Subject: grab for the deck cranes on chip carriers

We unload wood-chip carriers under contract and build our own cargo gear. We need an orange-peel crane grab for the ships' deck cranes, twenty a year. It has to lift 7.2 t of damp chips, at about 0.4 t/m³, thirty times an hour in rain and salt air.

The crane is given. It takes 16 t, grab and load together, on 28 mm ropes that hang in one row: two holding ropes about 1.4 m apart and, between them, two closing ropes about 0.7 m apart. Either pair may have to carry everything, up to 10 degrees off plumb. At the top of the lift, 12 m of free rope remain above the grab. No cable or hose runs down to it.

Open, its points should span at least 5.8 m, but hatch and hopper leave only 7.6 m overall, and 5 m when it is shut. Shut, no gap should exceed 10 mm. It mustn't stay bent if the points catch while the empty grab is lifted on its closing ropes. Surfaces that scrape the hold floor should last two years. The crew must be able to grease every joint without taking anything apart. Load-bearing rope and chain fittings must be to EN standards.

We are automating these cranes, so the grab must report by radio how far the chips lie below it, at three points round it, with its tips up to 10 m above them. That equipment may use 6 W at 24 V, must run 72 hours between charges, and must be sealed to IP66.

Aim for €90,000 each. Our yard is a plate and welding shop. It can curve plate in one direction only, and there is no money for press dies or casting patterns.

---

**What the ropes can do**

Nothing comes down from the crane but rope, so rope has to work the shells. A battery and hydraulic pack on board would be the alternative. At full force over the full stroke, each closing takes up to 1.3 MJ; thirty an hour is about 11 kW, which no battery of sensible weight supplies for days. So the holding ropes carry a head, and the closing ropes work a tackle between that head and a lower block. Hauling lifts the block and shuts the shells. Paying out lets the block sink and they fall open. The crane keeps the motors and brakes.

I design for a 7.5 t grab. With 7.2 t of chips that is 144 kN, or 72 kN in each closing rope when they carry everything. Four falls to each rope pull the block up with 8 × 72 = 576 kN. Two falls would halve the digging force. Six would need 13.5 m of haul, and the rope couplings, which can't enter the head, would then rise past the 12 m of free rope. With four falls the block's 2.24 m travel takes 9.0 m of rope, and the couplings end about 10.3 m above the rope guides.

Two separate closing ropes with dead ends would tilt the block whenever one stretched more. I use one rope with both ends on the crane, passing over an equalising sheave in the head, so both halves carry the same pull.

**Six shells, twelve flats**

The chips need 18 m³. A bowl 4.15 m across its flats and 1.2 m deep holds about 11 m³ level; the other 7 m³ is a heap at about 36 degrees.

With four shells, the skin would reach 1.35 m sideways from its spine instead of 0.92 m, and bend about twice as hard. With eight, a 350 mm hinge pin on the 600 mm hinge radius couldn't be drawn sideways without striking the next arm. Six works on both counts.

The yard can't dish plate. One curved facet per shell would give a six-sided bowl which, with its seams at the same radius, has a fifth less mouth area. So each shell has a centre facet and two half-facets, all curved one way, and the six close to a twelve-sided bowl. The profile rises at 11.5 degrees for 1,200 mm, then follows a 1,100 mm radius to the rim. The skin is 6 mm S355 with folded 4 mm ribs outside.

Each shell hinges on the block and hangs by a 2,900 mm rod from the head. The shell turns 77.5 degrees. The tips open to 6.5 m, and the spines measure about 6.88 m overall.

**When the points catch**

This case sizes the spine. Lifting the empty grab by its closing ropes pulls the head down with three times 74 kN. With the head's own weight, that is about 40 kN down each rod, at an effective 2.0 m from the hinge. The shell's weight brings the moment to about 90 kN·m. Square to the skin, the tip acts at 1.13 m from the hinge, so it sees 80 kN.

The spine is a welded box 240 mm wide. Where its belly leaves the skin it is 144 mm deep and carries 80 kN × 1.10 m = 88 kN·m. With 10 mm sides and back and an 8 mm belly, its modulus is about 300 cm³ and the stress 290 MPa, against a yield of 355. The skins and edge bars help, and I don't count them. All this assumes that the six tips share the pull.

The tips are 70 mm wear plate of 450 HB, bevelled to 40 mm at the point. The skins and edge bars below a seam 810 mm up the slope, and the first 515 mm of the spine's back and sides, scrape the floor too. S355 would wear away first there, so they are the same steel as the tips. The spine's seam, 0.77 m from the point, carries 62 kN·m on about 225 cm³, or 275 MPa, so it is welded right through. Elsewhere S355 is cheaper and easier to weld.

**Rods and pivots**

Fully loaded, each rod carries at most about 84 kN of thrust. A 250 × 140 × 8 hollow section has about 6,000 mm² and sees 14 MPa; what is left is for blows against hatch edges, which I can't calculate.

The pivots turn slowly, under load, in grit. I choose hardened 42CrMo4 pins in phosphor-bronze bushes: 70 mm at the rods and 80 mm at the hinges. The hinge sees about 105 kN, which makes about 9 MPa on its two bushes. A lip wiper sits in each bush's flange, and a nipple in the pin's end feeds grease between the bushes. A welded flag with one M12 bolt holds each pin.

Shut, the shells must stop against each other without their thin edges meeting. Each edge bar has a land 200 mm long on its straight part, dressed at the trial closing until all six pairs bear. Away from the lands the edges stay 8 mm apart. Open, a pad on each arm meets the block's top plate.

**Sheaves in a 900 mm drum**

Each sheave carries two falls, 144 kN. I buy 560 mm tread sheaves and put a sealed two-row roller bearing in each. The lower axle is 100 mm, carried in three plates. Bending over the middle one is about 11 kN·m, or 112 MPa.

The pitch diameter is 21 rope diameters. Twenty-five would make the sheaves 756 mm across, and the outer two have only about 743 mm inside this drum. A larger block costs weight, so I accept that the grab's own rope is a wear part. A worn one could drop the load, so its life must be worked out, and it must be inspected and discarded by ISO 4309.

Crossed rollers guide each closing rope into the head. At 10 degrees off plumb they take 2 × 72 × sin 5° = 12.6 kN. The holding ropes end in EN 13411-6 wedge sockets on EN 818-2 chain, with 12 t shackles to EN 13889. The chains' larger end links are bought to EN 1677-4, and the closing-rope couplings are symmetric wedge sockets to EN 13411-7.

**Eyes under the head**

Three 80 GHz radars with 15 m range look down between the arms, from about 3.6 m above the open tips. Two tube cages hang on opposite sides of the head. One carries the radio modem and interface board, the other a 24 V, 20 Ah battery. The supply lead and two of the sensor leads run through pipes under the head and down the cage posts. The cage shelves have their inner corners cut away, so the block's top plate passes 66 mm from them.

**Building and servicing it**

At twenty a year, nearly everything is laser-cut plate, rolled or folded, and welded in jigs. Welding pulls the bores out of line, so hubs and bosses are bored in line afterwards. Each drum is rolled, drawn tight round its plates, and only then seam-welded. Paint comes before bushes.

The sheaves drop into the block through a 520 × 670 mm well, and into the head from below while it lies upside down. The axle's tapered nose picks up each in turn. Then come the shells on the block, the guide rollers and rods on the head, and the pins that join the rods to the shells. The closing rope is reeved and the cover bolted down over the block's sheaves. The holding chains, the rope couplings and the sensors follow, and last the boxes with their leads. Openings in both drums give access to the axle nipples, and steps on two limbs lead up to the head. Anyone greasing there could fall about 5 m, so a harness anchor to EN 795 is screwed into a boss in the middle of the head's top, 0.6 m from every edge. It is used with a lanyard short enough to prevent a fall, as the arms lie too close below for one to be caught. Nothing secures the climb up to it yet, and a way to do so must be added.

**Against the brief**

- Payload of 7.2 t: rods, hinge bushes and lower axle are worked out above. The head, the block and the loaded shells aren't, nor is any weld's fatigue at thirty lifts an hour; these sums are still to be done. The heap is to be tested.
- Crane limit of 16 t: not shown yet. The design weight makes 14.7 t, but a sum piece by piece comes nearer 7.8 t for the grab, which would make 15.0 t before the spine is strengthened. The sum must be repeated with the new spine, and the first one is weighed.
- Rope row: met, at 1,380 and 714 mm. Free rope: met, 10.3 m of 12.
- Either pair carrying everything, 10 degrees off plumb: half of 15.0 t over cos 10° is 7.6 t, on end links rated 8 t. They are full at 15.8 t in all, which the stronger spine may pass, so they must be sized again with it; proof load to be tested.
- Tip span of 5.8 m: met at 6.5 m. Overall: met, 6.9 m open and about 4.5 m shut.
- Gaps of 10 mm: 8 mm along the seams as drawn, but weldments stray, so to be measured at the trial closing; missed at the centre, where the six rounded points leave a hole about 60 mm across and fines will fall through. One tip must have a longer nose that fills it, ground at the trial closing to clear the other five. It will meet the floor first, so it must be as thick and hard as the other points. Between its neighbours it can be only about 32 mm wide, and caught alone, with 480 kN about 50 mm further on, it would see some 2,800 MPa and break, so its shape must be worked out together with the spine.
- Caught points: met by calculation only if six share the load. One tip catching alone could take all of it, at six times 290 MPa, and bend its spine, so the spine must be made stronger and worked out again for one and for two caught tips; that adds weight, and only about 1.0 t is left under the crane's limit.
- Two years' wear and thirty lifts an hour: to be tested, as is opening. I estimate only 12 to 17 kN to spare at the block.
- Rain and salt air: not shown. The paint system has to be specified, and the zinc-coated flag, keeper and cover bolts checked against salt.
- Greasing without dismantling: met, with a nipple at every rod pin, hinge pin, roller and sheave; the chains and their pins are greased from outside.
- EN rope and chain fittings: met, as the chains, their end links, the shackles, the wedge sockets and the closing-rope couplings are all ordered to the EN standards above.
- Sensing from 10 m: met with the grab open, at 13.7 m of the 15 m range; when it is shut, the radars see into the bowl instead of below it. Do you need the distance then too? Power: met, as three radars at 1.1 W, the modem at 1.5 W and the board at 0.1 W make 4.9 W of 6. Running time: 480 Wh at 6 W gives 80 hours, to be tested in the cold. Sealing: met for the boxes, sensors, plugs, socket, switch, vents and cable glands, which are all bought with IP66, as neither IP67 nor IP68 covers its water jets; to be tested at the antenna's coaxial joint, which has no rating.
- €90,000: not costed; plate work, machining and bought parts must be priced first. One-way curved plate, bought sheaves and no drive on board serve it.

The model below doesn't have the longer nose or the stronger spine yet. Both hold up its release, and so do the sum for the rope's life and the other open points above.

design.py (build123d, millimetres) builds the pieces and their assembly, and ends with product, the parts list, where each made piece names the folder of its shop programs. Its other words: bodies: what moves as one, the first standing still; joins: how the copies of a body hold; joints: a tree, each at 0 in the pose drawn; holds_by: the pair that keeps a setting, or hand, or load; stops: copies that meet at the end of a range; loops: pins that close a linkage; couples: gears, screws, belts and cables; cables: drawn only; order: each copy with the way it comes from, and how far; show: about six seconds of the product at work; stands: false if it is held, hung or bolted down; mounted: what a wall, door or bench holds; slack: loose by nature, but captive; part_of: the larger machine; digs: goes into the ground; carries: the load of its use; yearly: how many are made in a year; spec: the ratings, loads, sizes and flows of such a product; tools: tool points with their payload. Part 1 of 4:

FILE: design.py
"""Six-shell, four-rope orange-peel grab for wood chips: 7.2 t load, 7.5 t self weight."""

import math
from functools import cache
from types import SimpleNamespace as Sizes

from build123d import *


def sin(degrees):
    return math.sin(math.radians(degrees))


def cos(degrees):
    return math.cos(math.radians(degrees))


def tan(degrees):
    return math.tan(math.radians(degrees))


def way(degrees):
    """The unit vector at that angle in a sketch."""
    return Vector(cos(degrees), sin(degrees))


def turned(point, degrees):
    return Vector(point).rotate(Axis.Z, degrees)


def meet(point, heading, other, other_heading):
    """Where two lines of a sketch cross."""
    across = way(other_heading + 90)
    return point + way(heading) * ((other - point).dot(across) / way(heading).dot(across))


# ---------------------------------------------------------------- linkage
LIMBS = 6
SECTOR = 360 / LIMBS
HINGE_R = 600  # shell hinges on the block
HEAD_PIN_R = 1140  # rod pins on the head
KNEE = Vector(1520, 1040)  # rod pin on the open shell, from its hinge
ROD_LENGTH = 2900
SHUT_ANGLE = 77.5


def head_above_hinge(shell_angle):
    knee = turned(KNEE, -shell_angle)
    return knee.Y + math.sqrt(ROD_LENGTH**2 - (HINGE_R + knee.X - HEAD_PIN_R) ** 2)


def rod_lean(knee_out):
    return math.degrees(math.asin((HINGE_R + knee_out - HEAD_PIN_R) / ROD_LENGTH))


TRAVEL = head_above_hinge(0) - head_above_hinge(SHUT_ANGLE)
ROD_LEAN = rod_lean(KNEE.X)
ROD_SWING = [ROD_LEAN - rod_lean(KNEE.length), ROD_LEAN - rod_lean(turned(KNEE, -SHUT_ANGLE).X)]  # out at half stroke, in when shut

# ---------------------------------------------------------------- pivots
ROD_PIVOT = Sizes(pin=70, seat=85, flange=105, hub=125, hub_length=150, bush_length=55, boss=140, bolt_r=53)
ARM_PIVOT = Sizes(pin=80, seat=95, flange=115, hub=135, hub_length=250, bush_length=70, boss=145, bolt_r=57)
PIN_PLAY, BUSH_PRESS, BUSH_FLANGE, SIDE_PLAY = 0.2, 0.09, 7, 1  # a bush closes 0.07 as it is pressed in
BOSS_LENGTH = 42
FLAG_T = 12
FLAG_BOLT, FLAG_BOLT_LENGTH, FLAG_BOLT_HOLE = 12, 30, 13.5
FLAG_BOLT_ANGLE = -25
FLAG_TAP_DEPTH, FLAG_DRILL_D, FLAG_DRILL_DEPTH = 22, 10.2, 28  # blind, so the face that the bush runs on stays whole
SPIGOT_D, SPIGOT_LENGTH = 40, 8  # the flag is plug-welded to it from outside
WIPER_H, WIPER_W, WIPER_POCKET, WIPER_GRIP = 5, 4, 4.5, 0.2  # a lip ring, sunk in each bush's flange, wipes the pin and lets old grease out
NIPPLE_D, NIPPLE_PITCH, NIPPLE_THREAD = 13.16, 1.337, 14  # R 1/4 to ISO 7
NIPPLE_RECESS_D, NIPPLE_RECESS = 32, 18
GREASE_D, GREASE_DEPTH, GREASE_CROSS_D, GREASE_CROSS_AT = 11.8, 134, 6, 126
GREASE_GROOVE_W, GREASE_GROOVE_DEPTH = 5, 1.5
LEAD_IN, CORNER_R = 1, 6
WELD_GAP = 0.2  # round a part that is set through a plate, and at the root of a seam
BUTT_GAP = 0.1  # where two flat plates butt
DRILL_POINT = 118

# ---------------------------------------------------------------- shell: the bowl, drawn shut, from its centre line
HINGE_ABOVE_BOWL = 2845
BOWL_START = Vector(25, 0)
BOWL_SLOPE = 11.5
BOWL_FLAT = 1200
BOWL_R = 1100
RIM_SLOPE = 84
SKIN_T = 6
CREASE = SECTOR / 4  # a centre facet and two half facets: the six shells shut to a twelve-sided bowl
TOE_LENGTH, SPINE_TOE_LENGTH = 810, 515  # wear plate, up to the seam across the shell
SEAM_GAP = 4  # a side: shut, the points and edges stay apart, whatever the weldments stray
LAND_FROM, LAND_LENGTH, LAND_GAP = 900, 200, 0.05  # the shut stop: a land on the straight of each edge bar, dressed at the trial closing until all six pairs bear
EDGE_BAR_W, EDGE_BAR_T = 70, 12
RIB_T, RIB_BEND_R = 4, 8
RIBS = {  # middle along the skin from the point; inside sizes; lean of the end cap; gap at the mitre
    "rim": Sizes(at=2390, base=320, top=150, height=104, lean=25, gap=0.1),
    "middle": Sizes(at=1860, base=276, top=104, height=76, lean=45, gap=0.1),
    "lower": Sizes(at=1230, base=184, top=0, height=80, lean=45, gap=0.5),
}
RIB_END = EDGE_BAR_W + 10
TIP_LENGTH, TIP_T, TIP_POINT_T, TIP_NOSE_R = 255, 70, 40, 22

# ---------------------------------------------------------------- shell: arm and spine, drawn open, from the hinge
ARM_W = 240
SIDE_T, FLANGE_T, BACK_T, BELLY_T = 10, 6, 10, 8  # the spine is shallow, so its back and belly are thicker than the arm's top and diaphragms
NOSE_R, BACK_R, BELLY_R = 125, 1015, 840
TOP_SLOPE, BELLY_SLOPE, BACK_SLOPE = 36, 30, 84
BACK_WRAP = 84  # the back ends here, and the pocket for the rod begins
TOP_LENGTH = 1270
TOP_LAP = 100
DRAIN_D, STEM_DRAIN_D = 40, 10
GUSSET_T, GUSSET_FLAT, GUSSET_R, GUSSET_TAIL = 8, 130, 600, 260
GUSSET_EDGE = [(1990, 570), (1820, 395), (1690, 295), (1500, 205), (1300, 170), (1040, 150)]  # in plan
STOP_FROM, STOP_TO = 230, 300

# ---------------------------------------------------------------- tie rod
ROD_DEPTH, ROD_W, ROD_CORNER = 250, 140, 12
ROD_END, ROD_END_R = 460, 115
ROD_WALL = ROD_CHEEK_T = ROD_STRAP_T = 8
LUG_AT, LUG_BASE, LUG_OUT, LUG_R, LUG_HOLE, LUG_T = 1865, 220, 65, 48, 40, 15
TAG_AT, TAG_OUT, TAG_R, TAG_HOLE = 2725, 85, 85, 36
STEP_OUT, STEP_DROP, STEP_NOSE, STEP_BAR, STEP_TOE, STEP_T = 190, 130, 50, 20, 30, 15
ROD_STEPS = {0: (1020, 1550, 2110), 2: (710, 1210, 1600)}  # limb: places down the rod
ARM_STEP_AT = Vector(1230, 960)

# ---------------------------------------------------------------- tackle: placed by the falls of rope
ROPE_D = 28
FALLS = 4
TREAD_D, GROOVE_R, GROOVE_DEPTH, GROOVE_ANGLE = 560, 15, 42, 45
PITCH_R = (TREAD_D + ROPE_D) / 2
SHEAVE_R = TREAD_D / 2 + GROOVE_DEPTH
RIM_W, RIM_UNDER, WEB_T, HUB_D, HUB_W = 66, 16, 14, 200, 54
HUB_TAPER, RIM_FOOT_W, RIM_BLEND, WEB_FILLET, BORE_LEAD_IN = tan(5), 40, 11, 10, 0.5
SHEAVE_PITCH = 135
LOWER_SHEAVES, UPPER_SHEAVES = ([n * SHEAVE_PITCH for n in row] for row in ((1.5, 0.5, -0.5, -1.5), (1, -1, 0)))  # along the axles; the last is the equaliser
LOWER_BOSSES, UPPER_BOSSES = ([n * SHEAVE_PITCH for n in row] for row in ((-2, 0, 2), (-2, -0.5, 0.5, 2)))
AXLE_AZIMUTH = 30
AXLE_D, BEARING_D, BEARING_W, BEARING_SPLIT = 100, 150, 67, 124  # SL04 5020 two-row roller bearing
SNAP_T, SNAP_D, SNAP_GROOVE_D = 2.5, 160, 146
AXLE_PLAY, BEARING_PRESS = 0.04, 0.04  # the inner ring slides on; the outer ring turns under the load, and sits N7
SHEAVE_BORE = BEARING_D - BEARING_PRESS
AXLE_BOSS_D, AXLE_BOSS_LENGTH, AXLE_BOSS_NOSE, SPACER_D, SPACER_GAP = 140, 67, 4, 118, 0.5
SPACER_LENGTH = SHEAVE_PITCH - BEARING_W - SPACER_GAP
CHEEK_T, HEAD_WEB_T = 20, 15
CHEEK_OUT = 2 * SHEAVE_PITCH + AXLE_BOSS_LENGTH / 2
KEEPER_W, KEEPER_H, KEEPER_T, KEEPER_BITE = 104, 80, 12, 15
KEEPER_BOLTS = [(side * 27, -95) for side in (-1, 1)]
KEEPER_BOLT, KEEPER_BOLT_LENGTH, KEEPER_BOLT_HOLE, KEEPER_SLOT = 16, 30, 17.5, KEEPER_T + 0.6
AXLE_TAIL, AXLE_NOSE, AXLE_NOSE_DROP = 24, 16, 4  # the tapered nose picks up each ring in turn
AXLE_ENDS = {-1: -CHEEK_OUT - AXLE_NOSE / 2, 1: CHEEK_OUT + AXLE_TAIL}
WAY_D, WAY_OFF, WAY_PAST = 24.5, 22, 6  # one grease way to each bearing, as wide as a twist drill must be to go so deep
PORT_D, PORT_PITCH, PORT_THREAD = 26.44, 1.814, 30  # G 3/4 to ISO 228: takes the nipple's reducer, or a puller
REDUCER = Sizes(flats=27, head=10, length=14)
ACCESS_W, ACCESS_H, ACCESS_R, ACCESS_DROP = 116, 240, 25, 40  # opening for axle and keeper
DRIFT_D = 120  # opening opposite, for the boring bar, a drift and the grease gun
DRUM_LEAD_IN, DRUM_SEAM = Vector(10, 40), -60  # the rolled drum goes over its plates sprung open; it is drawn tight on them, and only then is its seam welded
EAR_H, EAR_OUT, EAR_PLAY = 25, 8, 1.5  # an ear on each web clocks the drum by a notch in its edge
ENTRY = turned((1.5 * SHEAVE_PITCH, -PITCH_R), AXLE_AZIMUTH)  # where a closing rope passes the head
ROPE_AZIMUTH = math.degrees(math.atan2(ENTRY.Y, ENTRY.X))

# ---------------------------------------------------------------- lower block, heights from the hinges
BLOCK_R, BLOCK_WALL = 450, 10
BLOCK_BOTTOM, BLOCK_BOTTOM_T = -310, 10
BLOCK_DRAIN_D = 200
BLOCK_TOP, BLOCK_TOP_T, BLOCK_TOP_R = 410, 25, 540
TONGUE_W, TONGUE_R = 330, 20
WELL_W, WELL_L, WELL_R = 520, 670, 30
LOWER_AXLE_Z = 240
LUG_IN, BLOCK_LUG_T, BLOCK_LUG_R = 140, 20, 175
LUG_FOOT, LUG_THROAT, LUG_HORN = -300, 330, Vector(270, 390)  # the horn runs out under the tongue
LEDGE_Z, LEDGE_R, LEDGE_T = -175, 600, 10
BAY_RIB_W, BAY_RIB_H, BAY_RIB_T = 80, 270, 12
RIB_BAYS = (1, 2, 4, 5)  # the other two hold the openings for the axle
GUARD_D, GUARD_GAP, GUARD_ANGLES = 25, 6, (220, 320)  # bars that keep a slack rope in its groove
COVER_T, COVER_BEND_R, COVER_H, COVER_TOP, COVER_BASE, COVER_LIP, COVER_W = 4, 8, 172, 330, 690, 55, 560
COVER_SLOT_W, COVER_SLOT_L, COVER_SLOT_AT, COVER_SLOT_SHIFT = 90, 130, PITCH_R - 10, 8  # shifted the way that the falls lean
COVER_BOLT, COVER_BOLT_LENGTH, COVER_BOLT_HOLE = 12, 20, 14
COVER_BOLTS = [(u * 135, v * 377) for u in (-1, 1) for v in (-1, 1)]

# ---------------------------------------------------------------- head, heights from the rod pins
HEAD_R, HEAD_WALL = 520, 10
HEAD_BOTTOM, HEAD_TOP, HEAD_TOP_T, HEAD_TOP_R = -320, 205, 15, 640
RING_FLAT, RING_BORE, RING_T = 545, 880, 10
UPPER_AXLE_Z = -125
CHEEK_BOTTOM, CHEEK_BOTTOM_W, CHEEK_WAIST, CHEEK_SHOULDER = -440, 600, -310, -200
WEB_SHOULDER, WEB_NOSE_R = -65, 120
BRACKET_IN, BRACKET_T, BRACKET_R = 88, 15, 130
BRACKET_FOOT = 600
WINDOW = [(575, 122), (957, 63), (957, -115), (575, -255)]
WINDOW_R = 35
HOOD_W, HOOD_T, HOOD_END = 280, 8, 32
ROPE_HOLE_D = 80
CHAIN_R, SHACKLE_Z = 690, 320
CHAIN_LUG_T, CHAIN_LUG_R, CHAIN_LUG_FOOT, CHAIN_LUG_TOE = 40, 62, -60, 30
NAMEPLATE_W, NAMEPLATE_H, NAMEPLATE_T, NAMEPLATE_Z = 285, 70, 1.5, -77
ANCHOR = Sizes(thread=16, length=24, collar=36, collar_h=12, eye=60, hole=36, eye_t=14)  # for a harness, EN 795
ANCHOR_BOSS_D, ANCHOR_BOSS_H = 60, 26  # the equalising sheave turns close under the top plate, so the thread ends in the boss

# rope guides, from the top of the head
GUIDE_IN, GUIDE_T = 135, 15
ROLLER_D, ROLLER_BORE, ROLLER_OFF = 110, 60, 75
ROLLER_LOW, ROLLER_HIGH = 70, 188
GUIDE_CROWN_R, GUIDE_SADDLE, GUIDE_SIDE_H, GUIDE_DRAIN_R = 66, 158, 126, 12
ROLLER_PIN_D, ROLLER_PIN_HEAD, ROLLER_PIN_HEAD_T, ROLLER_PIN_TAIL = 40, 52, 6, 7
SHIM_D, SHIM_PACK, ROLLER_PIN_FLOAT = 50, 4, 0.5  # DIN 988 shims under the circlip, 0 to 6 as the box is welded and painted
ROLLER_PIN_GRIP = 2 * (GUIDE_IN + GUIDE_T) + SHIM_PACK + ROLLER_PIN_FLOAT
ROLLER_FLAT, ROLLER_FLAT_LENGTH, GUIDE_HOLE_PLAY = 17, 30, 0.2  # the flat on the tail, from the axis, keeps the pin from turning
ROLLER_BUSH_LENGTH, ROLLER_FLANGE, ROLLER_FLANGE_T, ROLLER_PLAY = 45, 72, 5, 1
ROLLER_LENGTH = 2 * (GUIDE_IN - ROLLER_FLANGE_T - ROLLER_PLAY)
CIRCLIP_GROOVE_D, CIRCLIP_GROOVE_W, CIRCLIP_T, CIRCLIP_D = 37.5, 1.85, 1.75, 48  # DIN 471, 40

# holding chains and rope fittings
CHAIN_D, CHAIN_IN = 26, 38  # EN 818-2, grade 8
CHAIN_LINKS = [(100, 40), *[(78, CHAIN_IN)] * 3, (112, 60)]  # pitch and inside width: the end links pass the shackle's eye and the socket's pin
SHACKLE = Sizes(bar=32, pin=35, jaw=51, inside=100, eye=72, pitch=4, flats=50, nut=22, split=6.3)  # EN 13889, 12 t, with bolt, nut and split pin
SHACKLE_W = SHACKLE.jaw + 2 * SHACKLE.bar + 4
SOCKET = Sizes(pin=57, jaw=57.4, width=101, eye=54, throat=125, length=430, bulge=105, head=70, head_t=10, split=10)  # EN 13411-6
SHACKLE_SPLIT_AT, SOCKET_SPLIT_AT = SHACKLE_W + SHACKLE.nut + SHACKLE.split / 2 + 0.3, SOCKET.width + SOCKET.split / 2 + 0.3  # from under the pin's head
CLIP_H, CLIP_ABOVE, SPLIT_SPREAD = 36, 110, 40
COUPLING_Z, SERVING_Z, SERVING_D = 1455, 660, 42  # under its couplings the closing rope is served with wire
ROPE_TOP = 1900

# ---------------------------------------------------------------- sensor cages, heights from the rod pins
CAGE_AZIMUTHS = (-30, 150)
CAGE_IN, CAGE_OUT, CAGE_SIDE = 830, 1290, 255
POST, RAIL, HANGER, TUBE_WALL = 40, 30, 60, 3
CAGE_TOP, PLATFORM_Z, SHELF_Z = -155, -715, -1140
TRAY_T, TRAY_BEND_R, TRAY_W, TRAY_H = 4, 8, 580, 50
PLATFORM_IN, SHELF_IN, RAIL_OVER = 650, 860, 75
SHELF_NOTCH_L, SHELF_NOTCH_W = 70, 60  # the shelf's inner corners are cut back from the block's tongues
KNEE_W, KNEE_H, KNEE_T = 70, 110, 6
STAY_R, STAY_TOP = 725, -225  # two stays, lapped on the brackets, carry the platform's inner end
STAY_KNEE_W, STAY_KNEE_H, STAY_KNEE_TOP = 100, 285, -255
BRACE_D, BRACE_Z, BRACE_SLOPE = 20, -375, 20
STEM_R, STEM, STEM_TOP, STEM_BOTTOM = 1270, 80, -730, -1270
APRON_W, APRON_END_W, APRON_T, APRON_SLOT_L, APRON_SLOT_W = 480, 100, 8, 110, 80
APRON_RIB_T, APRON_RIB_H, APRON_RIB_TOE = 12, 100, 30
SENSOR = Sizes(thread=30, pitch=1.5, length=45, head=47, head_length=42, flats=36, nut=5, plug=53, end=61)  # M30 x 1.5 barrel, M12 connector to IEC 61076-2
ANGLED_PLUG_H, ANGLED_PLUG_AXIS, ANGLED_PLUG_REACH = 28, 20, 38

# boxes
BOX_L, BOX_W, BOX_H, BOX_WALL, BOX_R = 380, 360, 245, 4, 1085
LID_T, LID_OVER, LID_SKIRT = 4, 30, 12
GASKET_T, GASKET_SQUEEZE, GASKET_W, COLLAR_D = 4, 1.3, 8, 11  # foam; the lid is screwed down onto four collars
LID_Z = BOX_H + GASKET_T - GASKET_SQUEEZE
BOX_BOSS, BOX_SCREW_HOLE, BOX_SCREW_LENGTH, PLATE_SCREW_LENGTH = 24, 7, 16, 12
BOX_SCREWS = [(a * (BOX_L / 2 - 16), b * (BOX_W / 2 - 16)) for a in (-1, 1) for b in (-1, 1)]
BOX_FLOOR, BOX_CORNER_R = 10, 12
BOARD_L, BOARD_W, BOARD_T, BOARD_HOLE, BOARD_STAND = 120, 90, 1.6, 3.2, 12
BOARD_HOLES = [(a * (BOARD_L / 2 - 5), b * (BOARD_W / 2 - 5)) for a in (-1, 1) for b in (-1, 1)]
BOARD_AT, MODEM_AT = Vector(-50, -60), Vector(-50, 95)
MODEM = Sizes(length=110, width=65, height=30, ears=130)
BATTERY = Sizes(length=181, width=154, height=167)
STRAP_W, STRAP_T, STRAP_BEND_R, STRAP_FOOT, STRAP_HOLE, STRAP_EDGE = 40, 3, 3, 32, 4.5, 10
GLAND_Z = 70
CONTROL_GLANDS, OUTLET_AT = (-125, -85, -45, -5, 115), -125
OUTLET_FLANGE, OUTLET_NOSE, OUTLET_TAIL, PLUG_LENGTH = 5, 10, 18, 42  # M12 round connector, IEC 61076-2
BOARD_PLUGS = [(-54, -27), (-54, -9), (-54, 9), (-54, 27), (30, 39)]  # supply, three sensors, modem
LEAD_D, COAX_D, LEAD_HOLE_D, LEAD_HOLE_AT = 7, 5, 44, 205
GROMMET_WALL, GROMMET_LIP, TIE_W, TIE_T = 3, 2, 7.9, 0.5
POST_TIE_Z = (-430, -570)
STEM_HOLE_D, STEM_HOLE_Z, STEM_CAP_T, STEM_CAP_IN = 25, 115, 3, 15  # the front sensor's lead runs up inside its stem
SWITCH_AT, VENT_Z = (-60, 215), 190
ANTENNA_R = 1150


# ================================================================ ways to draw plate
UPRIGHT = Plane.XZ.location  # stands a flat piece up: its Y becomes Z, its thickness runs to -Y
FAR = 6000


def course(start, heading, *legs, left=0):
    """The edges of a line of straights (length) and arcs (radius, turn), or of its parallel on the left."""
    at, edges = Vector(start) + way(heading + 90) * left, []
    for leg in legs:
        if isinstance(leg, tuple):
            radius, turn = leg
            arm = way(heading + 90) * (math.copysign(radius, turn) - left)
            middle, end = (at + arm - turned(arm, part * turn) for part in (0.5, 1))
            edges.append(Edge.make_three_point_arc(at, middle, end))
            heading += turn
        else:
            end = at + way(heading) * leg
            edges.append(Edge.make_line(at, end))
        at = end
    return edges


def closed(edges):
    """The face inside a course and its closing straight."""
    return Face(Wire([*edges, Edge.make_line(edges[-1] @ 1, edges[0] @ 0)]))


def outline(edges, *corners):
    """The face inside these edges and the straights on through the corners."""
    points = [edges[-1] @ 1, *map(Vector, corners)]
    return closed([*edges, *(Edge.make_line(a, b) for a, b in zip(points, points[1:]))])


def band(line, thickness):
    """The section of a formed plate, upright in XZ; the metal lies left of the line."""
    near, far = course(*line), course(*line, left=thickness)
    ends = [Edge.make_line(near[k] @ at, far[k] @ at) for k, at in ((0, 0), (-1, 1))]
    return Plane.XZ * Face(Wire([*near, *far, *ends]))


def formed(line, thickness, outline, left=0):
    """A plate formed to a line and trimmed where it leaves the solid outline, with edges square to the plate; the metal lies right of the line."""
    edges = [Pos(0, -FAR / 2) * UPRIGHT * edge for edge in course(*line, left=left)]
    faces = [face for edge in edges for face in (Face.extrude(edge, (0, FAR, 0)) & outline or Compound()).faces()]
    skin = Shell(faces)
    for depth in (thickness, -thickness):
        plate = Solid.thicken(skin, depth)
        beside = [Pos(0, face.center().Y) * UPRIGHT * edge for face in faces[:1] for edge in course(*line, left=left - thickness / 2)]
        if any(plate.is_inside(edge @ (k / 10)) for edge in beside for k in range(1, 10)):
            return plate


def prism(*corners):
    """A tall solid over an outline in plan."""
    return Solid.extrude(Pos(0, 0, -FAR / 2) * Face(Wire.make_polygon(corners)), (0, 0, FAR))


def folded(corners, radius, thickness):
    """The course of a brake-formed plate whose face runs through these corners, with the metal on its left."""
    runs = [Vector(b) - Vector(a) for a, b in zip(corners, corners[1:])]
    headings = [math.degrees(math.atan2(run.Y, run.X)) for run in runs]
    turns = [(b - a + 180) % 360 - 180 for a, b in zip(headings, headings[1:])]
    bends = [(radius + thickness * (turn > 0), turn) for turn in turns]
    backs = [0, *(r * tan(abs(turn) / 2) for r, turn in bends), 0]
    straights = [run.length - a - b for run, a, b in zip(runs, backs, backs[1:])]
    return (corners[0], headings[0], *(leg for pair in zip(straights, bends) for leg in pair), straights[-1])


def tangent_heading(point, centre, radius):
    """The heading from a point that just touches a circle: on its left for a positive radius."""
    run = Vector(centre) - Vector(point)
    return math.degrees(math.atan2(run.Y, run.X) + math.asin(radius / run.length))


def both_sides(inner, thickness):
    """The places of two upright plates, each that far from the middle."""
    return [Pos(0, -inner) * UPRIGHT, Pos(0, inner + thickness) * UPRIGHT]


def other_side(place, thickness):
    """The place of the same flat piece, turned over, on the other side of XZ."""
    plane = Plane(place).offset(thickness)
    flip = lambda v: Vector(v.X, -v.Y, v.Z)
    return Plane(flip(plane.origin), flip(plane.x_dir), -flip(plane.z_dir)).location


def facing(point, side, out):
    """The place of a round piece on a pivot's axis, with its Z pointing away from the middle."""
    return Plane((point.X, side * out, point.Y), (1, 0, 0), (0, side, 0)).location


def left_hand(right_hand):
    with BuildPart() as piece:
        add(mirror(right_hand, Plane.XZ, mode=Mode.PRIVATE))
    return piece.part


def sleeve(outside, bore, length, lead_in=LEAD_IN):
    """A turned ring from z = 0, with all four edges broken."""
    with BuildPart() as ring:
        with BuildSketch():
            Circle(outside / 2)
            Circle(bore / 2, mode=Mode.SUBTRACT)
        extrude(amount=length)
        if lead_in:
            chamfer(ring.edges().filter_by(GeomType.CIRCLE), lead_in)
    return ring.part


def flanged_bush(bore, seat, flange, length, flange_t, pocket=0):
    """The flange stands on z = 0 and the seat hangs below it. pocket: the depth of a wiper's seat in the flange."""
    with BuildPart() as bush:
        with BuildSketch():
            Circle(flange / 2)
        extrude(amount=flange_t)
        with BuildSketch():
            Circle((seat + BUSH_PRESS) / 2)
        extrude(amount=-length)
        Hole(bore / 2)
        if pocket:
            with Locations((0, 0, flange_t)):
                Cylinder(bore / 2 + WIPER_H, 2 * pocket, mode=Mode.SUBTRACT)
            chamfer(bush.edges().group_by(Axis.Z)[-1].sort_by(SortBy.RADIUS)[0], LEAD_IN / 2)
        rims = bush.edges().filter_by(GeomType.CIRCLE)
        chamfer(rims.group_by(Axis.Z)[0] + rims.group_by(SortBy.RADIUS)[0].sort_by(Axis.Z)[-1:], LEAD_IN)
        with Locations((0, 0, -length / 2)):
            Cylinder(bore / 2 + GREASE_GROOVE_DEPTH, GREASE_GROOVE_W, mode=Mode.SUBTRACT)
    return bush.part


def tapped_blind(size, thread, drill, depth):
    """What a drill and a tap take out, down from z = 0; the drill's point lies beyond depth."""
    cone = drill / 2 / tan(DRILL_POINT / 2)
    return turned_body((size / 2, 0), (size / 2, -thread), (drill / 2, -thread), (drill / 2, -depth), (0, -depth - cone))


def turned_body(*profile):
    """A round body, from its (radius, z) outline."""
    with BuildPart() as unit:
        with BuildSketch(Plane.XZ):
            Polygon(*dict.fromkeys([(0, profile[0][1]), *profile, (0, profile[-1][1])]), align=None)
        revolve()
    return unit.part


def square_tube(size, length, wall=TUBE_WALL, depth=None, corner=None):
    """A hollow section along Z from z = 0."""
    corner = corner or 2 * wall
    with BuildPart() as tube:
        with BuildSketch():
            RectangleRounded(depth or size, size, corner)
            RectangleRounded((depth or size) - 2 * wall, size - 2 * wall, corner - wall, mode=Mode.SUBTRACT)
        extrude(amount=length)
    return tube.part


# ================================================================ shell
HINGE_IN_BOWL = Vector(HINGE_R, HINGE_ABOVE_BOWL)
BOWL = Rot(0, -SHUT_ANGLE, 0) * Pos(-HINGE_R, 0, -HINGE_ABOVE_BOWL)  # the bowl as it lies on the open shell
WING = Rot(0, 0, SECTOR / 2)
BOWL_LINE = (BOWL_START, BOWL_SLOPE, BOWL_FLAT, (BOWL_R, RIM_SLOPE - BOWL_SLOPE))  # the outside of the skin
SKIN_LINE = (BOWL_START + way(BOWL_SLOPE) * (TOE_LENGTH + BUTT_GAP), BOWL_SLOPE, BOWL_FLAT - TOE_LENGTH - BUTT_GAP, BOWL_LINE[-1])  # above the toe plates
TOE = Plane((BOWL_START.X, 0, BOWL_START.Y), (cos(BOWL_SLOPE), 0, sin(BOWL_SLOPE)), (-sin(BOWL_SLOPE), 0, cos(BOWL_SLOPE)))
RIM = course(*BOWL_LINE)[-1] @ 1
BOWL_END = RIM.X + 300


def on_shell(bowl_point):
    return turned(bowl_point - HINGE_IN_BOWL, SHUT_ANGLE)


def on_skin(distance):
    """The point on the outside of the skin that far from the bowl's point."""
    return Wire(course(*BOWL_LINE)).position_at(distance, position_mode=PositionMode.LENGTH)


def centre_facet(gap):
    """In plan: from the side of the spine to the crease."""
    y = lambda x: x * tan(CREASE) - gap / cos(CREASE)
    start = (ARM_W / 2 + gap / cos(CREASE)) / tan(CREASE)
    return prism((start, ARM_W / 2), (BOWL_END, ARM_W / 2), (BOWL_END, y(BOWL_END)))


def wing_facet(gap, width=None):
    """In the wing's own plan: from the seam, which is its X axis, to the crease, and to the side of the spine. With a width: the edge bar, and its land."""
    spine, seam = turned((0, ARM_W / 2 + BUTT_GAP), -SECTOR / 2), Vector(0, -SEAM_GAP)
    inner, heading = (Vector(0, -width), 0) if width else (way(90 - CREASE) * gap, -CREASE)
    end, near, far = Vector(BOWL_END, 0), on_skin(LAND_FROM).X, on_skin(LAND_FROM + LAND_LENGTH).X
    land = [(far + SEAM_GAP, -SEAM_GAP), (far, -LAND_GAP), (near, -LAND_GAP), (near - SEAM_GAP, -SEAM_GAP)] if width else []
    return prism(meet(spine, -SECTOR / 2, seam, 0), meet(spine, -SECTOR / 2, inner, heading), meet(inner, heading, end, 90), seam + end, *land)


def toe_plate(facet, inside=TOE.offset(SKIN_T), thickness=SKIN_T):
    """The flat foot of a facet; turned over, it serves the other side."""
    with BuildPart() as toe:
        with BuildSketch():
            add(inside.to_local_coords((facet & Face.make_rect(FAR, FAR, inside)).face()))
            Rectangle(2 * TOE_LENGTH, FAR, mode=Mode.INTERSECT)
        extrude(amount=thickness, dir=(0, 0, 1))
    return toe.part


def make_skin_toe():
    return toe_plate(centre_facet(BUTT_GAP / 2))


def make_wing_toe():
    return toe_plate(wing_facet(BUTT_GAP / 2))


def make_edge_toe():
    return toe_plate(wing_facet(0, EDGE_BAR_W), TOE, EDGE_BAR_T)


@cache
def make_right_skin():
    with BuildPart() as skin:
        add(formed(SKIN_LINE, SKIN_T, centre_facet(WELD_GAP / 2), left=SKIN_T))
    return skin.part


@cache
def make_right_wing():
    with BuildPart() as wing:
        add(formed(SKIN_LINE, SKIN_T, wing_facet(WELD_GAP / 2), left=SKIN_T))
    return wing.part


@cache
def make_right_edge_bar():
    with BuildPart() as bar:
        add(formed(SKIN_LINE, EDGE_BAR_T, wing_facet(0, EDGE_BAR_W)))
    return bar.part


def rib_frame(rib):
    """The two ends of the chord between a rib's feet, and the chord's heading."""
    low, high = on_skin(rib.at - rib.base / 2), on_skin(rib.at + rib.base / 2)
    return low, high, math.degrees(math.atan2((high - low).Y, (high - low).X))


def rib_line(rib):
    """The inside of a rib, from foot to foot: a flat-topped channel or a vee."""
    low, high, heading = rib_frame(rib)
    crown = (low + high) / 2 + way(heading - 90) * rib.height
    shoulders = [crown + way(heading) * (side * rib.top / 2) for side in ((-1, 1) if rib.top else (0,))]
    return folded([low, *shoulders, high], RIB_BEND_R, 0)


def cap_plane(rib):
    """The outside of the cap that closes a rib short of the edge bar."""
    heading = rib_frame(rib)[2]
    foot, along, out = on_skin(rib.at), way(heading), way(heading - 90)
    normal = Vector(out.X * sin(rib.lean), cos(rib.lean), out.Y * sin(rib.lean))
    return Plane((foot.X, -RIB_END, foot.Y), (along.X, 0, along.Y), normal)


@cache
def inner_rib(name):
    rib = RIBS[name]
    with BuildPart() as piece:
        add(formed(rib_line(rib), RIB_T, centre_facet(rib.gap)))
    return piece.part


@cache
def outer_rib(name):
    rib = RIBS[name]
    with BuildPart() as piece:
        add(formed(rib_line(rib), RIB_T, wing_facet(rib.gap).split(cap_plane(rib), Keep.BOTTOM)))
    return piece.part


def rib_cap(name):
    """Its outside fills the rib's mouth, and its inside stands on the skin."""
    rib = RIBS[name]
    outside = cap_plane(rib)
    inside = outside.offset(-RIB_T)
    mouth, bowl = (Solid.extrude(Pos(0, -FAR / 2) * UPRIGHT * closed(course(*line)), (0, FAR, 0)) for line in (rib_line(rib), BOWL_LINE))
    cut = lambda solid, plane: plane.to_local_coords((solid & Face.make_rect(FAR, FAR, plane)).face())
    with BuildPart() as cap:
        with BuildSketch():
            add(cut(mouth, outside))
            add(cut(bowl, inside), mode=Mode.SUBTRACT)
        extrude(amount=RIB_T)
    return cap.part


def make_left_skin():
    return left_hand(make_right_skin())


def make_left_wing():
    return left_hand(make_right_wing())


def make_left_edge_bar():
    return left_hand(make_right_edge_bar())


def make_right_inner_rim_rib():
    return inner_rib("rim")


def make_left_inner_rim_rib():
    return left_hand(inner_rib("rim"))


def make_right_outer_rim_rib():
    return outer_rib("rim")


def make_left_outer_rim_rib():
    return left_hand(outer_rib("rim"))


def make_rim_rib_cap():
    return rib_cap("rim")


def make_right_inner_middle_rib():
    return inner_rib("middle")


def make_left_inner_middle_rib():
    return left_hand(inner_rib("middle"))


def make_right_outer_middle_rib():
    return outer_rib("middle")


def make_left_outer_middle_rib():
    return left_hand(outer_rib("middle"))


def make_middle_rib_cap():
    return rib_cap("middle")


def make_right_inner_lower_rib():
    return inner_rib("lower")


def make_left_inner_lower_rib():
    return left_hand(inner_rib("lower"))


def make_right_outer_lower_rib():
    return outer_rib("lower")


def make_left_outer_lower_rib():
    return left_hand(outer_rib("lower"))


def make_lower_rib_cap():
    return rib_cap("lower")


TIP_ROOT = BOWL_START + way(BOWL_SLOPE) * TIP_LENGTH + way(BOWL_SLOPE + 90) * SKIN_T  # on the inside of the bowl
TIP_PLACE = BOWL * Plane((TIP_ROOT.X, 0, TIP_ROOT.Y), (-cos(BOWL_SLOPE), 0, -sin(BOWL_SLOPE)), (sin(BOWL_SLOPE), 0, -cos(BOWL_SLOPE))).location
TIP_BEVEL = math.degrees(math.atan2(TIP_T - TIP_POINT_T, TIP_LENGTH))


def tip_outline():
    """Its flanks lie in line with the edge bars."""
    apex = (TIP_ROOT.X - SEAM_GAP / sin(SECTOR / 2)) / cos(BOWL_SLOPE)
    shoulder = apex - ARM_W / 2 / tan(SECTOR / 2) / cos(BOWL_SLOPE)
    with BuildSketch() as outline:
        Polygon((0, -ARM_W / 2), (shoulder, -ARM_W / 2), (apex, 0), (shoulder, ARM_W / 2), (0, ARM_W / 2), align=None)
        fillet(outline.vertices().sort_by(Axis.X)[-1], TIP_NOSE_R)
    return outline.sketch


def make_tip():
    """Wear plate, butt-welded through to the end of the spine's box, and filleted to the wings and edge bars."""
    with BuildPart() as tip:
        extrude(tip_outline(), amount=TIP_T)
        split(bisect_by=Plane((0, 0, TIP_T), z_dir=(sin(TIP_BEVEL), 0, cos(TIP_BEVEL))), keep=Keep.BOTTOM)
    return tip.part


# The side plate's outline: up the back, over the knee, round the nose, along the belly and down the inside of the skin
SKIN_SLOPE = BOWL_SLOPE + SHUT_ANGLE
SPINE_ROOT = on_shell(TIP_ROOT)
BACK_START = SPINE_ROOT + way(SKIN_SLOPE - 90) * TIP_T  # across the root of the tip
NOSE_TOP, NOSE_UNDER = way(TOP_SLOPE + 90) * NOSE_R, way(BELLY_SLOPE - 90) * NOSE_R
BACK_TURN, NOSE_TURN, BELLY_TURN = TOP_SLOPE + 180 - BACK_SLOPE, BELLY_SLOPE + 180 - TOP_SLOPE, SKIN_SLOPE - 180 - BELLY_SLOPE
BACK_CORNER = meet(BACK_START, BACK_SLOPE, NOSE_TOP, TOP_SLOPE)
BELLY_CORNER = meet(SPINE_ROOT, SKIN_SLOPE, NOSE_UNDER, BELLY_SLOPE)
BACK_RUN, TOP_RUN = ((BACK_CORNER - end).length - BACK_R * tan(BACK_TURN / 2) for end in (BACK_START, NOSE_TOP))
BELLY_RUN, KEEL_RUN = ((BELLY_CORNER - end).length - BELLY_R * tan(-BELLY_TURN / 2) for end in (NOSE_UNDER, SPINE_ROOT))
SIDE_LINE = (BACK_START, BACK_SLOPE, BACK_RUN, (BACK_R, BACK_TURN), TOP_RUN, (NOSE_R, NOSE_TURN), BELLY_RUN, (BELLY_R, BELLY_TURN), KEEL_RUN)
BACK_LINE = (BACK_START + way(BACK_SLOPE) * (SPINE_TOE_LENGTH + BUTT_GAP), BACK_SLOPE, BACK_RUN - SPINE_TOE_LENGTH - BUTT_GAP, (BACK_R, BACK_WRAP))
SPINE_TOE = Plane((BACK_START.X, 0, BACK_START.Y), (cos(BACK_SLOPE), 0, sin(BACK_SLOPE)), (-sin(BACK_SLOPE), 0, cos(BACK_SLOPE))).location
TOP_LINE = (NOSE_TOP + way(TOP_SLOPE) * TOP_LENGTH, TOP_SLOPE + 180, TOP_LENGTH, (NOSE_R, NOSE_TURN), TOP_LAP)
BELLY_LINE = (NOSE_UNDER + way(BELLY_SLOPE) * TOP_LAP, BELLY_SLOPE, BELLY_RUN - TOP_LAP, (BELLY_R, BELLY_TURN), KEEL_RUN)
ARM_INSIDE = ARM_W - 2 * SIDE_T


def make_arm_side():
    with BuildPart() as side:
        with BuildSketch():
            add(closed(course(*SIDE_LINE)))
            with Locations(BACK_START):
                Rectangle(2 * (SPINE_TOE_LENGTH + BUTT_GAP), 2 * (SPINE_TOE_LENGTH + BUTT_GAP), rotation=BACK_SLOPE, mode=Mode.SUBTRACT)
            Circle(ARM_PIVOT.hub / 2 + WELD_GAP, mode=Mode.SUBTRACT)
            with Locations(KNEE):
                Circle(ROD_PIVOT.boss / 2 + WELD_GAP, mode=Mode.SUBTRACT)
        extrude(amount=SIDE_T)
    return side.part


def make_side_toe():
    """The lower end of the spine's side, up to the seam in its back."""
    with BuildPart() as toe:
        with BuildSketch():
            add(closed(course(*SIDE_LINE)))
            with Locations(BACK_START):
                Rectangle(2 * SPINE_TOE_LENGTH, 2 * SPINE_TOE_LENGTH, rotation=BACK_SLOPE, mode=Mode.INTERSECT)
        extrude(amount=SIDE_T)
    return toe.part


def make_spine_back():
    with BuildPart() as back:
        extrude(band(BACK_LINE, BACK_T), amount=ARM_INSIDE / 2, both=True)
    return back.part


def make_arm_top():
    with BuildPart() as top:
        extrude(band(TOP_LINE, FLANGE_T), amount=ARM_INSIDE / 2, both=True)
    return top.part


def make_arm_belly():
    drain = NOSE_UNDER + way(BELLY_SLOPE) * (TOP_LENGTH + 2 * DRAIN_D)
    with BuildPart() as belly:
        extrude(band(BELLY_LINE, BELLY_T), amount=ARM_INSIDE / 2, both=True)
        with Locations(Plane((drain.X, 0, drain.Y), z_dir=(-sin(BELLY_SLOPE), 0, cos(BELLY_SLOPE)))):
            Cylinder(DRAIN_D / 2, 4 * BELLY_T, mode=Mode.SUBTRACT)  # lets rain out of the rod's pocket
    return belly.part


def bulkhead(start, heading):
    """The place and height of a diaphragm that stands from the inside of a flange to the belly."""
    belly = Wire(course(*BELLY_LINE, left=BELLY_T))
    feet = [start + way(heading + side * 90) * (FLANGE_T / 2) for side in (-1, 1)]
    height = min((point - foot).length for foot in feet for point in (belly & Edge.make_line(foot, foot + way(heading) * 700)).vertices() for point in [point.center()])
    along = way(heading)
    return Plane((feet[0].X, 0, feet[0].Y), (along.X, 0, along.Y), (-along.Y, 0, along.X)).location, math.floor(height * 10) / 10


ARM_BULKHEAD = bulkhead(NOSE_TOP + way(TOP_SLOPE) * (TOP_LENGTH - 2 * FLANGE_T) + way(TOP_SLOPE - 90) * FLANGE_T, TOP_SLOPE - 90)
SPINE_BULKHEAD = bulkhead(course(*BACK_LINE[:3], (BACK_R, BACK_WRAP - 1), left=BACK_T + 0.05)[-1] @ 1, BACK_SLOPE + BACK_WRAP + 89)


def box_plate(length, thickness=FLANGE_T):
    """A flat plate between the sides of the box."""
    with BuildPart() as plate:
        with BuildSketch():
            Rectangle(length, ARM_INSIDE, align=(Align.MIN, Align.CENTER))
        extrude(amount=thickness)
    return plate.part


def make_arm_diaphragm():  # shuts the box against water
    return box_plate(ARM_BULKHEAD[1])


def make_spine_diaphragm():
    return box_plate(SPINE_BULKHEAD[1])


def make_spine_toe():
    return box_plate(SPINE_TOE_LENGTH, BACK_T)


GUSSET_LINE = (on_shell(RIM), RIM_SLOPE + SHUT_ANGLE, GUSSET_FLAT, (GUSSET_R, TOP_SLOPE + 180 - RIM_SLOPE - SHUT_ANGLE), GUSSET_TAIL)


@cache
def make_right_gusset():
    """Carries the rim into the side of the arm, and runs out as a narrow flange past the rod's pocket."""
    plan = outline([Edge.make_spline([Vector(at) for at in GUSSET_EDGE])], (GUSSET_EDGE[-1][0], ARM_W / 2), (GUSSET_EDGE[0][0], ARM_W / 2))
    with BuildPart() as gusset:
        add(formed(GUSSET_LINE, GUSSET_T, Solid.extrude(plan, (0, 0, FAR)), left=GUSSET_T))
    return gusset.part


def make_left_gusset():
    return left_hand(make_right_gusset())


STOP_MIDDLE = meet(Vector((STOP_FROM + STOP_TO) / 2, 0), 90, NOSE_TOP, TOP_SLOPE)
STOP_H = BLOCK_TOP - STOP_MIDDLE.Y


def make_stop_pad():
    """A sawn wedge, whose top meets the block's tongue when the grab is open."""
    with BuildPart() as pad:
        with BuildSketch(Plane.XY.offset(STOP_H)):
            Rectangle(STOP_TO - STOP_FROM, ARM_W)
        extrude(amount=-3 * STOP_H)
        split(bisect_by=Plane((0, 0, 0), z_dir=(-sin(TOP_SLOPE), 0, cos(TOP_SLOPE))), keep=Keep.TOP)
    return pad.part


# ================================================================ pivots: pin, flag, two bosses in the fork; hub and two bushes in the eye
def boss_in(pivot):
    return pivot.hub_length / 2 + BUSH_FLANGE + SIDE_PLAY


def boss_out(pivot):
    return boss_in(pivot) + BOSS_LENGTH


def flag_bolt_at(pivot):
    return way(FLAG_BOLT_ANGLE) * pivot.bolt_r


def pivot_pin(pivot):
    """From the flag at z = 0 down to the grease nipple."""
    length = 2 * boss_out(pivot)
    with BuildPart() as pin:
        with BuildSketch():
            Circle((pivot.pin - PIN_PLAY) / 2)
        extrude(amount=-length)
        chamfer(pin.edges().filter_by(GeomType.CIRCLE).sort_by(Axis.Z)[0], 2 * LEAD_IN)
        with BuildSketch():
            Circle(SPIGOT_D / 2)
        extrude(amount=SPIGOT_LENGTH)
        with Locations(Plane((0, 0, -length), z_dir=(0, 0, -1))):
            CounterBoreHole(NIPPLE_D / 2, NIPPLE_RECESS_D / 2, NIPPLE_RECESS, NIPPLE_RECESS + NIPPLE_THREAD)
            Hole(GREASE_D / 2, GREASE_DEPTH)
        with BuildSketch(Plane.YZ):
            with Locations((0, GREASE_CROSS_AT - length)):
                Circle(GREASE_CROSS_D / 2)  # opens between the two bushes
        extrude(amount=pivot.pin, mode=Mode.SUBTRACT)
    return pin.part


def pin_flag(pivot):
    with BuildPart() as flag:
        with BuildSketch():
            Circle(pivot.boss / 2)
            Circle(SPIGOT_D / 2 + WELD_GAP, mode=Mode.SUBTRACT)
            with Locations(flag_bolt_at(pivot)):
                Circle(FLAG_BOLT_HOLE / 2, mode=Mode.SUBTRACT)
        extrude(amount=FLAG_T)
    return flag.part


def flag_boss(pivot):
    with BuildPart() as boss:
        add(sleeve(pivot.boss, pivot.pin, BOSS_LENGTH))
        with Locations(flag_bolt_at(pivot) + Vector(0, 0, BOSS_LENGTH)):
            add(tapped_blind(FLAG_BOLT, FLAG_TAP_DEPTH, FLAG_DRILL_D, FLAG_DRILL_DEPTH), mode=Mode.SUBTRACT)
    return boss.part


def make_rod_pin():
    return pivot_pin(ROD_PIVOT)


def make_hinge_pin():
    return pivot_pin(ARM_PIVOT)


def make_rod_pin_flag():
    return pin_flag(ROD_PIVOT)


def make_hinge_pin_flag():
    return pin_flag(ARM_PIVOT)


def make_rod_pin_boss():
    return sleeve(ROD_PIVOT.boss, ROD_PIVOT.pin, BOSS_LENGTH)


def make_hinge_pin_boss():
    return sleeve(ARM_PIVOT.boss, ARM_PIVOT.pin, BOSS_LENGTH)


def make_rod_flag_boss():
    return flag_boss(ROD_PIVOT)


def make_hinge_flag_boss():
    return flag_boss(ARM_PIVOT)


def make_rod_hub():
    return sleeve(ROD_PIVOT.hub, ROD_PIVOT.seat, ROD_PIVOT.hub_length)


def make_arm_hub():
    return sleeve(ARM_PIVOT.hub, ARM_PIVOT.seat, ARM_PIVOT.hub_length)


def make_rod_bush():
    return flanged_bush(ROD_PIVOT.pin, ROD_PIVOT.seat, ROD_PIVOT.flange, ROD_PIVOT.bush_length, BUSH_FLANGE, WIPER_POCKET)


def make_arm_bush():
    return flanged_bush(ARM_PIVOT.pin, ARM_PIVOT.seat, ARM_PIVOT.flange, ARM_PIVOT.bush_length, BUSH_FLANGE, WIPER_POCKET)


def dust_ring(pivot):
    """Stands on the floor of its pocket; the lip points outward, and is drawn into the pin."""
    case, lip = pivot.pin / 2 + WIPER_H + WIPER_GRIP / 2, (pivot.pin - PIN_PLAY) / 2 - WIPER_GRIP
    with BuildPart() as ring:
        with BuildSketch(Plane.XZ):
            Polygon((lip + 1.5, 0), (case, 0), (case, WIPER_W), (case - 1.5, WIPER_W), (case - 2, WIPER_W / 2), (lip + 1, WIPER_W), (lip, WIPER_W), (lip, WIPER_W - 1), align=None)
        revolve()
    return ring.part


def wiper_out(pivot):
    return pivot.hub_length / 2 + BUSH_FLANGE - WIPER_POCKET


def make_grease_nipple():
    with BuildPart() as nipple:
        with BuildSketch():
            RegularPolygon(7, 6, major_radius=False)
        extrude(amount=5)
        with BuildSketch():
            Circle(NIPPLE_D / 2)
        extrude(amount=-9)
        with BuildSketch(Plane.XZ):
            Polygon((0, 5), (4, 5), (2.4, 9), (3.25, 11), (2.2, 14), (0, 14), align=None)
        revolve()
    return nipple.part


def hex_bolt(size, length):
    """ISO 4017."""
    flats, height = {6: (10, 4), 12: (18, 7.5), 16: (24, 10)}[size]
    with BuildPart() as bolt:
        with BuildSketch():
            RegularPolygon(flats / 2, 6, major_radius=False)
        extrude(amount=height)
        with BuildSketch():
            Circle(size / 2)
        extrude(amount=-length)
    return bolt.part


def pan_screw(size, length):
    """ISO 7045."""
    head, height = {3: (5.6, 2.4), 4: (8, 3.1), 6: (12, 4.6)}[size]
    with BuildPart() as screw:
        with BuildSketch():
            Circle(head / 2)
        extrude(amount=height)
        fillet(screw.edges().sort_by(Axis.Z)[-1], height / 2)
        with BuildSketch():
            Circle(size / 2)
        extrude(amount=-length)
    return screw.part


# ================================================================ tie rod, hanging from its upper pin
END_HEADING = tangent_heading((ROD_DEPTH / 2, -ROD_END), (0, 0), -ROD_END_R)
END_RUN = math.sqrt(ROD_END**2 + (ROD_DEPTH / 2) ** 2 - ROD_END_R**2)
END_ARC = (ROD_END_R, 360 - 2 * END_HEADING)
END_START = Vector(ROD_DEPTH / 2, -ROD_END)


def make_rod_tube():
    return square_tube(ROD_W, ROD_LENGTH - 2 * ROD_END, ROD_WALL, ROD_DEPTH, ROD_CORNER)


def make_rod_cheek():
    with BuildPart() as cheek:
        with BuildSketch():
            add(closed(course(END_START, END_HEADING, END_RUN, END_ARC, END_RUN)))
            Circle(ROD_PIVOT.hub / 2 + WELD_GAP, mode=Mode.SUBTRACT)
        extrude(amount=ROD_CHEEK_T)
    return cheek.part


def make_rod_strap():
    line = (END_START + way(END_HEADING) * WELD_GAP, END_HEADING, END_RUN - WELD_GAP, END_ARC, END_RUN - WELD_GAP)
    with BuildPart() as strap:
        extrude(band(line, ROD_STRAP_T), amount=ROD_W / 2 - ROD_CHEEK_T, both=True)
    return strap.part


def nose(start, centre, radius, end):
    """The edges from start, anticlockwise round a circle, to end."""
    there, back = tangent_heading(start, centre, -radius), tangent_heading(end, centre, radius) + 180
    run = lambda point: math.sqrt((Vector(centre) - Vector(point)).length ** 2 - radius**2)
    return course(start, there, run(start), (radius, (back - there) % 360), run(end))


def pad_eye(base, out, radius, hole):
    with BuildPart() as eye:
        with BuildSketch():
            add(outline(nose((base / 2, 0), (0, out), radius, (-base / 2, 0))))
            with Locations((0, out)):
                Circle(hole / 2, mode=Mode.SUBTRACT)
        extrude(amount=LUG_T)
    return eye.part


def make_lifting_lug():
    return pad_eye(LUG_BASE, LUG_OUT, LUG_R, LUG_HOLE)


def make_tag_line_eye():
    return pad_eye(LUG_BASE, TAG_OUT, TAG_R, TAG_HOLE)


def make_step():
    """Stands out along X from the face that it is welded to; the tread is on top, with a toe at its end."""
    tread, brace = Vector(0, -STEP_BAR), Vector(0, -STEP_DROP)
    slope = math.degrees(math.atan2(STEP_DROP - STEP_NOSE, STEP_OUT))
    inner = brace + way(slope + 90) * STEP_BAR
    with BuildPart() as step:
        with BuildSketch():
            Polygon(brace, (STEP_OUT, -STEP_NOSE), (STEP_OUT, STEP_TOE), (STEP_OUT - STEP_BAR, STEP_TOE), (STEP_OUT - STEP_BAR, 0), (0, 0), align=None)
            with BuildSketch(mode=Mode.SUBTRACT) as window:
                wall, toe = Vector(STEP_BAR, 0), Vector(STEP_OUT - STEP_BAR, 0)
                Polygon(meet(inner, slope, wall, 90), meet(inner, slope, toe, 90), tread + toe, tread + wall, align=None)
                fillet(window.vertices(), CORNER_R)
        extrude(amount=STEP_T)
    return step.part


# ================================================================ tackle: all of it is inside the head and the block
def make_sheave():
    """A catalogue crane sheave: groove to DIN 15061, turned true to the bore and hardened."""
    flank, rim_in = 90 - GROOVE_ANGLE / 2, TREAD_D / 2 - RIM_UNDER
    groove = course((TREAD_D / 2, 0), 90, (GROOVE_R, -flank), (GROOVE_DEPTH - GROOVE_R + GROOVE_R * cos(flank)) / sin(flank))
    rim = [(SHEAVE_R, RIM_W / 2), (rim_in + RIM_BLEND, RIM_FOOT_W / 2), (rim_in - RIM_BLEND, WEB_T / 2)]
    boss = [(HUB_D / 2 + HUB_TAPER * (HUB_W - width) / 2, width / 2) for width in (WEB_T, HUB_W)]
    with BuildPart() as sheave:
        with BuildSketch(Plane.XZ) as half:
            add(outline(groove, *rim, *boss, (SHEAVE_BORE / 2, HUB_W / 2), (SHEAVE_BORE / 2, 0)))
            fillet([v for v in half.vertices() if abs(v.Y - WEB_T / 2) < 0.01], WEB_FILLET)
            mirror(about=Plane.XZ)
        revolve()
        chamfer([e for e in sheave.edges().filter_by(GeomType.CIRCLE) if abs(e.radius - SHEAVE_BORE / 2) < 0.01 and abs(e.center().Z) > 1], BORE_LEAD_IN)
    return sheave.part

def make_bearing_inner_ring():
    """A groove round its bore takes the grease from the axle to a hole between the rows of rollers."""
    with BuildPart() as ring:
        add(sleeve(BEARING_SPLIT - 0.1, AXLE_D, BEARING_W))
        with Locations((0, 0, BEARING_W / 2)):
            Cylinder(AXLE_D / 2 + GREASE_GROOVE_DEPTH, GREASE_GROOVE_W, mode=Mode.SUBTRACT)
            Cylinder(GREASE_GROOVE_W / 2 - 0.5, BEARING_D, rotation=(0, 90, 0), mode=Mode.SUBTRACT)
    return ring.part


def make_bearing_outer_ring():
    with BuildPart() as ring:
        add(Pos(0, 0, 0.5) * sleeve(BEARING_D, BEARING_SPLIT, BEARING_W - 1, 0))
        for z in ((BEARING_W - HUB_W) / 2 - SNAP_T, (BEARING_W + HUB_W) / 2):
            add(Pos(0, 0, z) * sleeve(SNAP_D, SNAP_GROOVE_D, SNAP_T, 0), mode=Mode.SUBTRACT)
    return ring.part


def snap_ring(outside, bore, thickness):
    with BuildPart() as ring:
        add(sleeve(outside, bore, thickness, 0))
        with Locations((outside / 2, 0)):
            Box(outside / 2, 6, 4 * thickness, mode=Mode.SUBTRACT)
    return ring.part


def grease_ways(sheaves):
    """For each sheave, the way that feeds it from the nearer end. All lie level with the axis, where the axle isn't stressed in bending."""
    ends = [1 if at > 0 else -1 for at in sheaves]
    return [Sizes(at=at, end=end, x=WAY_OFF * (-1) ** n, depth=abs(AXLE_ENDS[end] - at) + WAY_PAST) for n, (at, end) in enumerate(zip(sheaves, ends))]


def port_place(feed):
    return Plane((feed.x, 0, AXLE_ENDS[feed.end]), (1, 0, 0), (0, 0, feed.end)).location


def axle(sheaves):
    """Along Z, with the keeper's slot on -Y."""
    with BuildPart() as bar:
        r, low, high = (AXLE_D - AXLE_PLAY) / 2, AXLE_ENDS[-1], AXLE_ENDS[1]
        add(turned_body((r - AXLE_NOSE_DROP, low), (r, low + AXLE_NOSE), (r, high - 2 * LEAD_IN), (r - 2 * LEAD_IN, high)))
        with Locations((0, KEEPER_BITE - AXLE_D / 2, CHEEK_OUT)):
            Box(AXLE_D, 2 * KEEPER_BITE, KEEPER_SLOT, align=(Align.CENTER, Align.MAX, Align.MIN), mode=Mode.SUBTRACT)
        for feed in grease_ways(sheaves):
            with Locations(port_place(feed)):
                add(tapped_blind(PORT_D, PORT_THREAD, WAY_D, feed.depth), mode=Mode.SUBTRACT)
            with BuildSketch(Plane((feed.x, 0, feed.at), z_dir=(feed.x, 0, 0))):
                Circle(GREASE_CROSS_D / 2)
            extrude(amount=r, mode=Mode.SUBTRACT)
    return bar.part


def make_sheave_axle():
    return axle(LOWER_SHEAVES)


def make_head_sheave_axle():
    return axle(UPPER_SHEAVES)


def make_nipple_reducer():
    with BuildPart() as reducer:
        with BuildSketch():
            RegularPolygon(REDUCER.flats / 2, 6, major_radius=False)
        extrude(amount=REDUCER.head)
        with BuildSketch():
            Circle(PORT_D / 2)
        extrude(amount=-REDUCER.length)
        Hole(NIPPLE_D / 2)
    return reducer.part


def make_axle_boss():
    """Its narrow ends touch a bearing's inner ring only; they are faced to their spacing when the bosses are bored."""
    with BuildPart() as boss:
        with BuildSketch(Plane.XZ):
            r, big, small, end = AXLE_D / 2, AXLE_BOSS_D / 2, SPACER_D / 2, AXLE_BOSS_LENGTH
            Polygon((r + 1, 0), (small, 0), (big, AXLE_BOSS_NOSE), (big, end - AXLE_BOSS_NOSE), (small, end), (r + 1, end), (r, end - 1), (r, 1), align=None)
        revolve()
    return boss.part


def make_axle_spacer():
    return sleeve(SPACER_D, AXLE_D + 2 * SPACER_GAP, SPACER_LENGTH)


def make_keeper_plate():
    with BuildPart() as keeper:
        with BuildSketch():
            with Locations((0, KEEPER_BITE - AXLE_D / 2 - WELD_GAP - KEEPER_H / 2)):
                RectangleRounded(KEEPER_W, KEEPER_H, CORNER_R)
            with Locations(*KEEPER_BOLTS):
                Circle(KEEPER_BOLT_HOLE / 2, mode=Mode.SUBTRACT)
        extrude(amount=KEEPER_T)
    return keeper.part


def drum(radius, wall, height, axle_z, webs, web_t):
    """Rolled about Y from y = 0, with the opening for the axle on +X, that for the drift on -X, and a notch for each web's ear on -Z."""
    with BuildPart() as blank:
        with Locations((0, height / 2, 0)):
            Box(3 * radius, height, 3 * radius)
        with BuildSketch(Plane.YZ):
            with Locations((axle_z - ACCESS_DROP, 0)):
                RectangleRounded(ACCESS_H, ACCESS_W, ACCESS_R)
        extrude(amount=2 * radius, mode=Mode.SUBTRACT)
        with BuildSketch(Plane.YZ):
            with Locations((axle_z, 0)):
                Circle(DRIFT_D / 2)
        extrude(amount=-2 * radius, mode=Mode.SUBTRACT)
        with BuildSketch():
            with Locations(*((at, height) for at in webs)):
                Rectangle(web_t + 2 * EAR_PLAY, 2 * (EAR_H + EAR_PLAY))
        extrude(amount=-2 * radius, mode=Mode.SUBTRACT)
    root = 0.06  # degrees each side of the seam
    with BuildPart() as shell:
        add(formed((way(DRUM_SEAM + root) * (radius - wall), DRUM_SEAM + 90 + root, (radius - wall, 360 - 2 * root)), wall, blank.part.solid()))
    return shell.part


def chord(radius, off):
    """Half the length of a plate that stands across the inside of a drum."""
    return math.floor(10 * math.sqrt(radius**2 - off**2)) / 10


def ear(half, top):
    """The upper right corner of a web."""
    return [(half, top - EAR_H), (half + EAR_OUT, top - EAR_H), (half + EAR_OUT, top)]
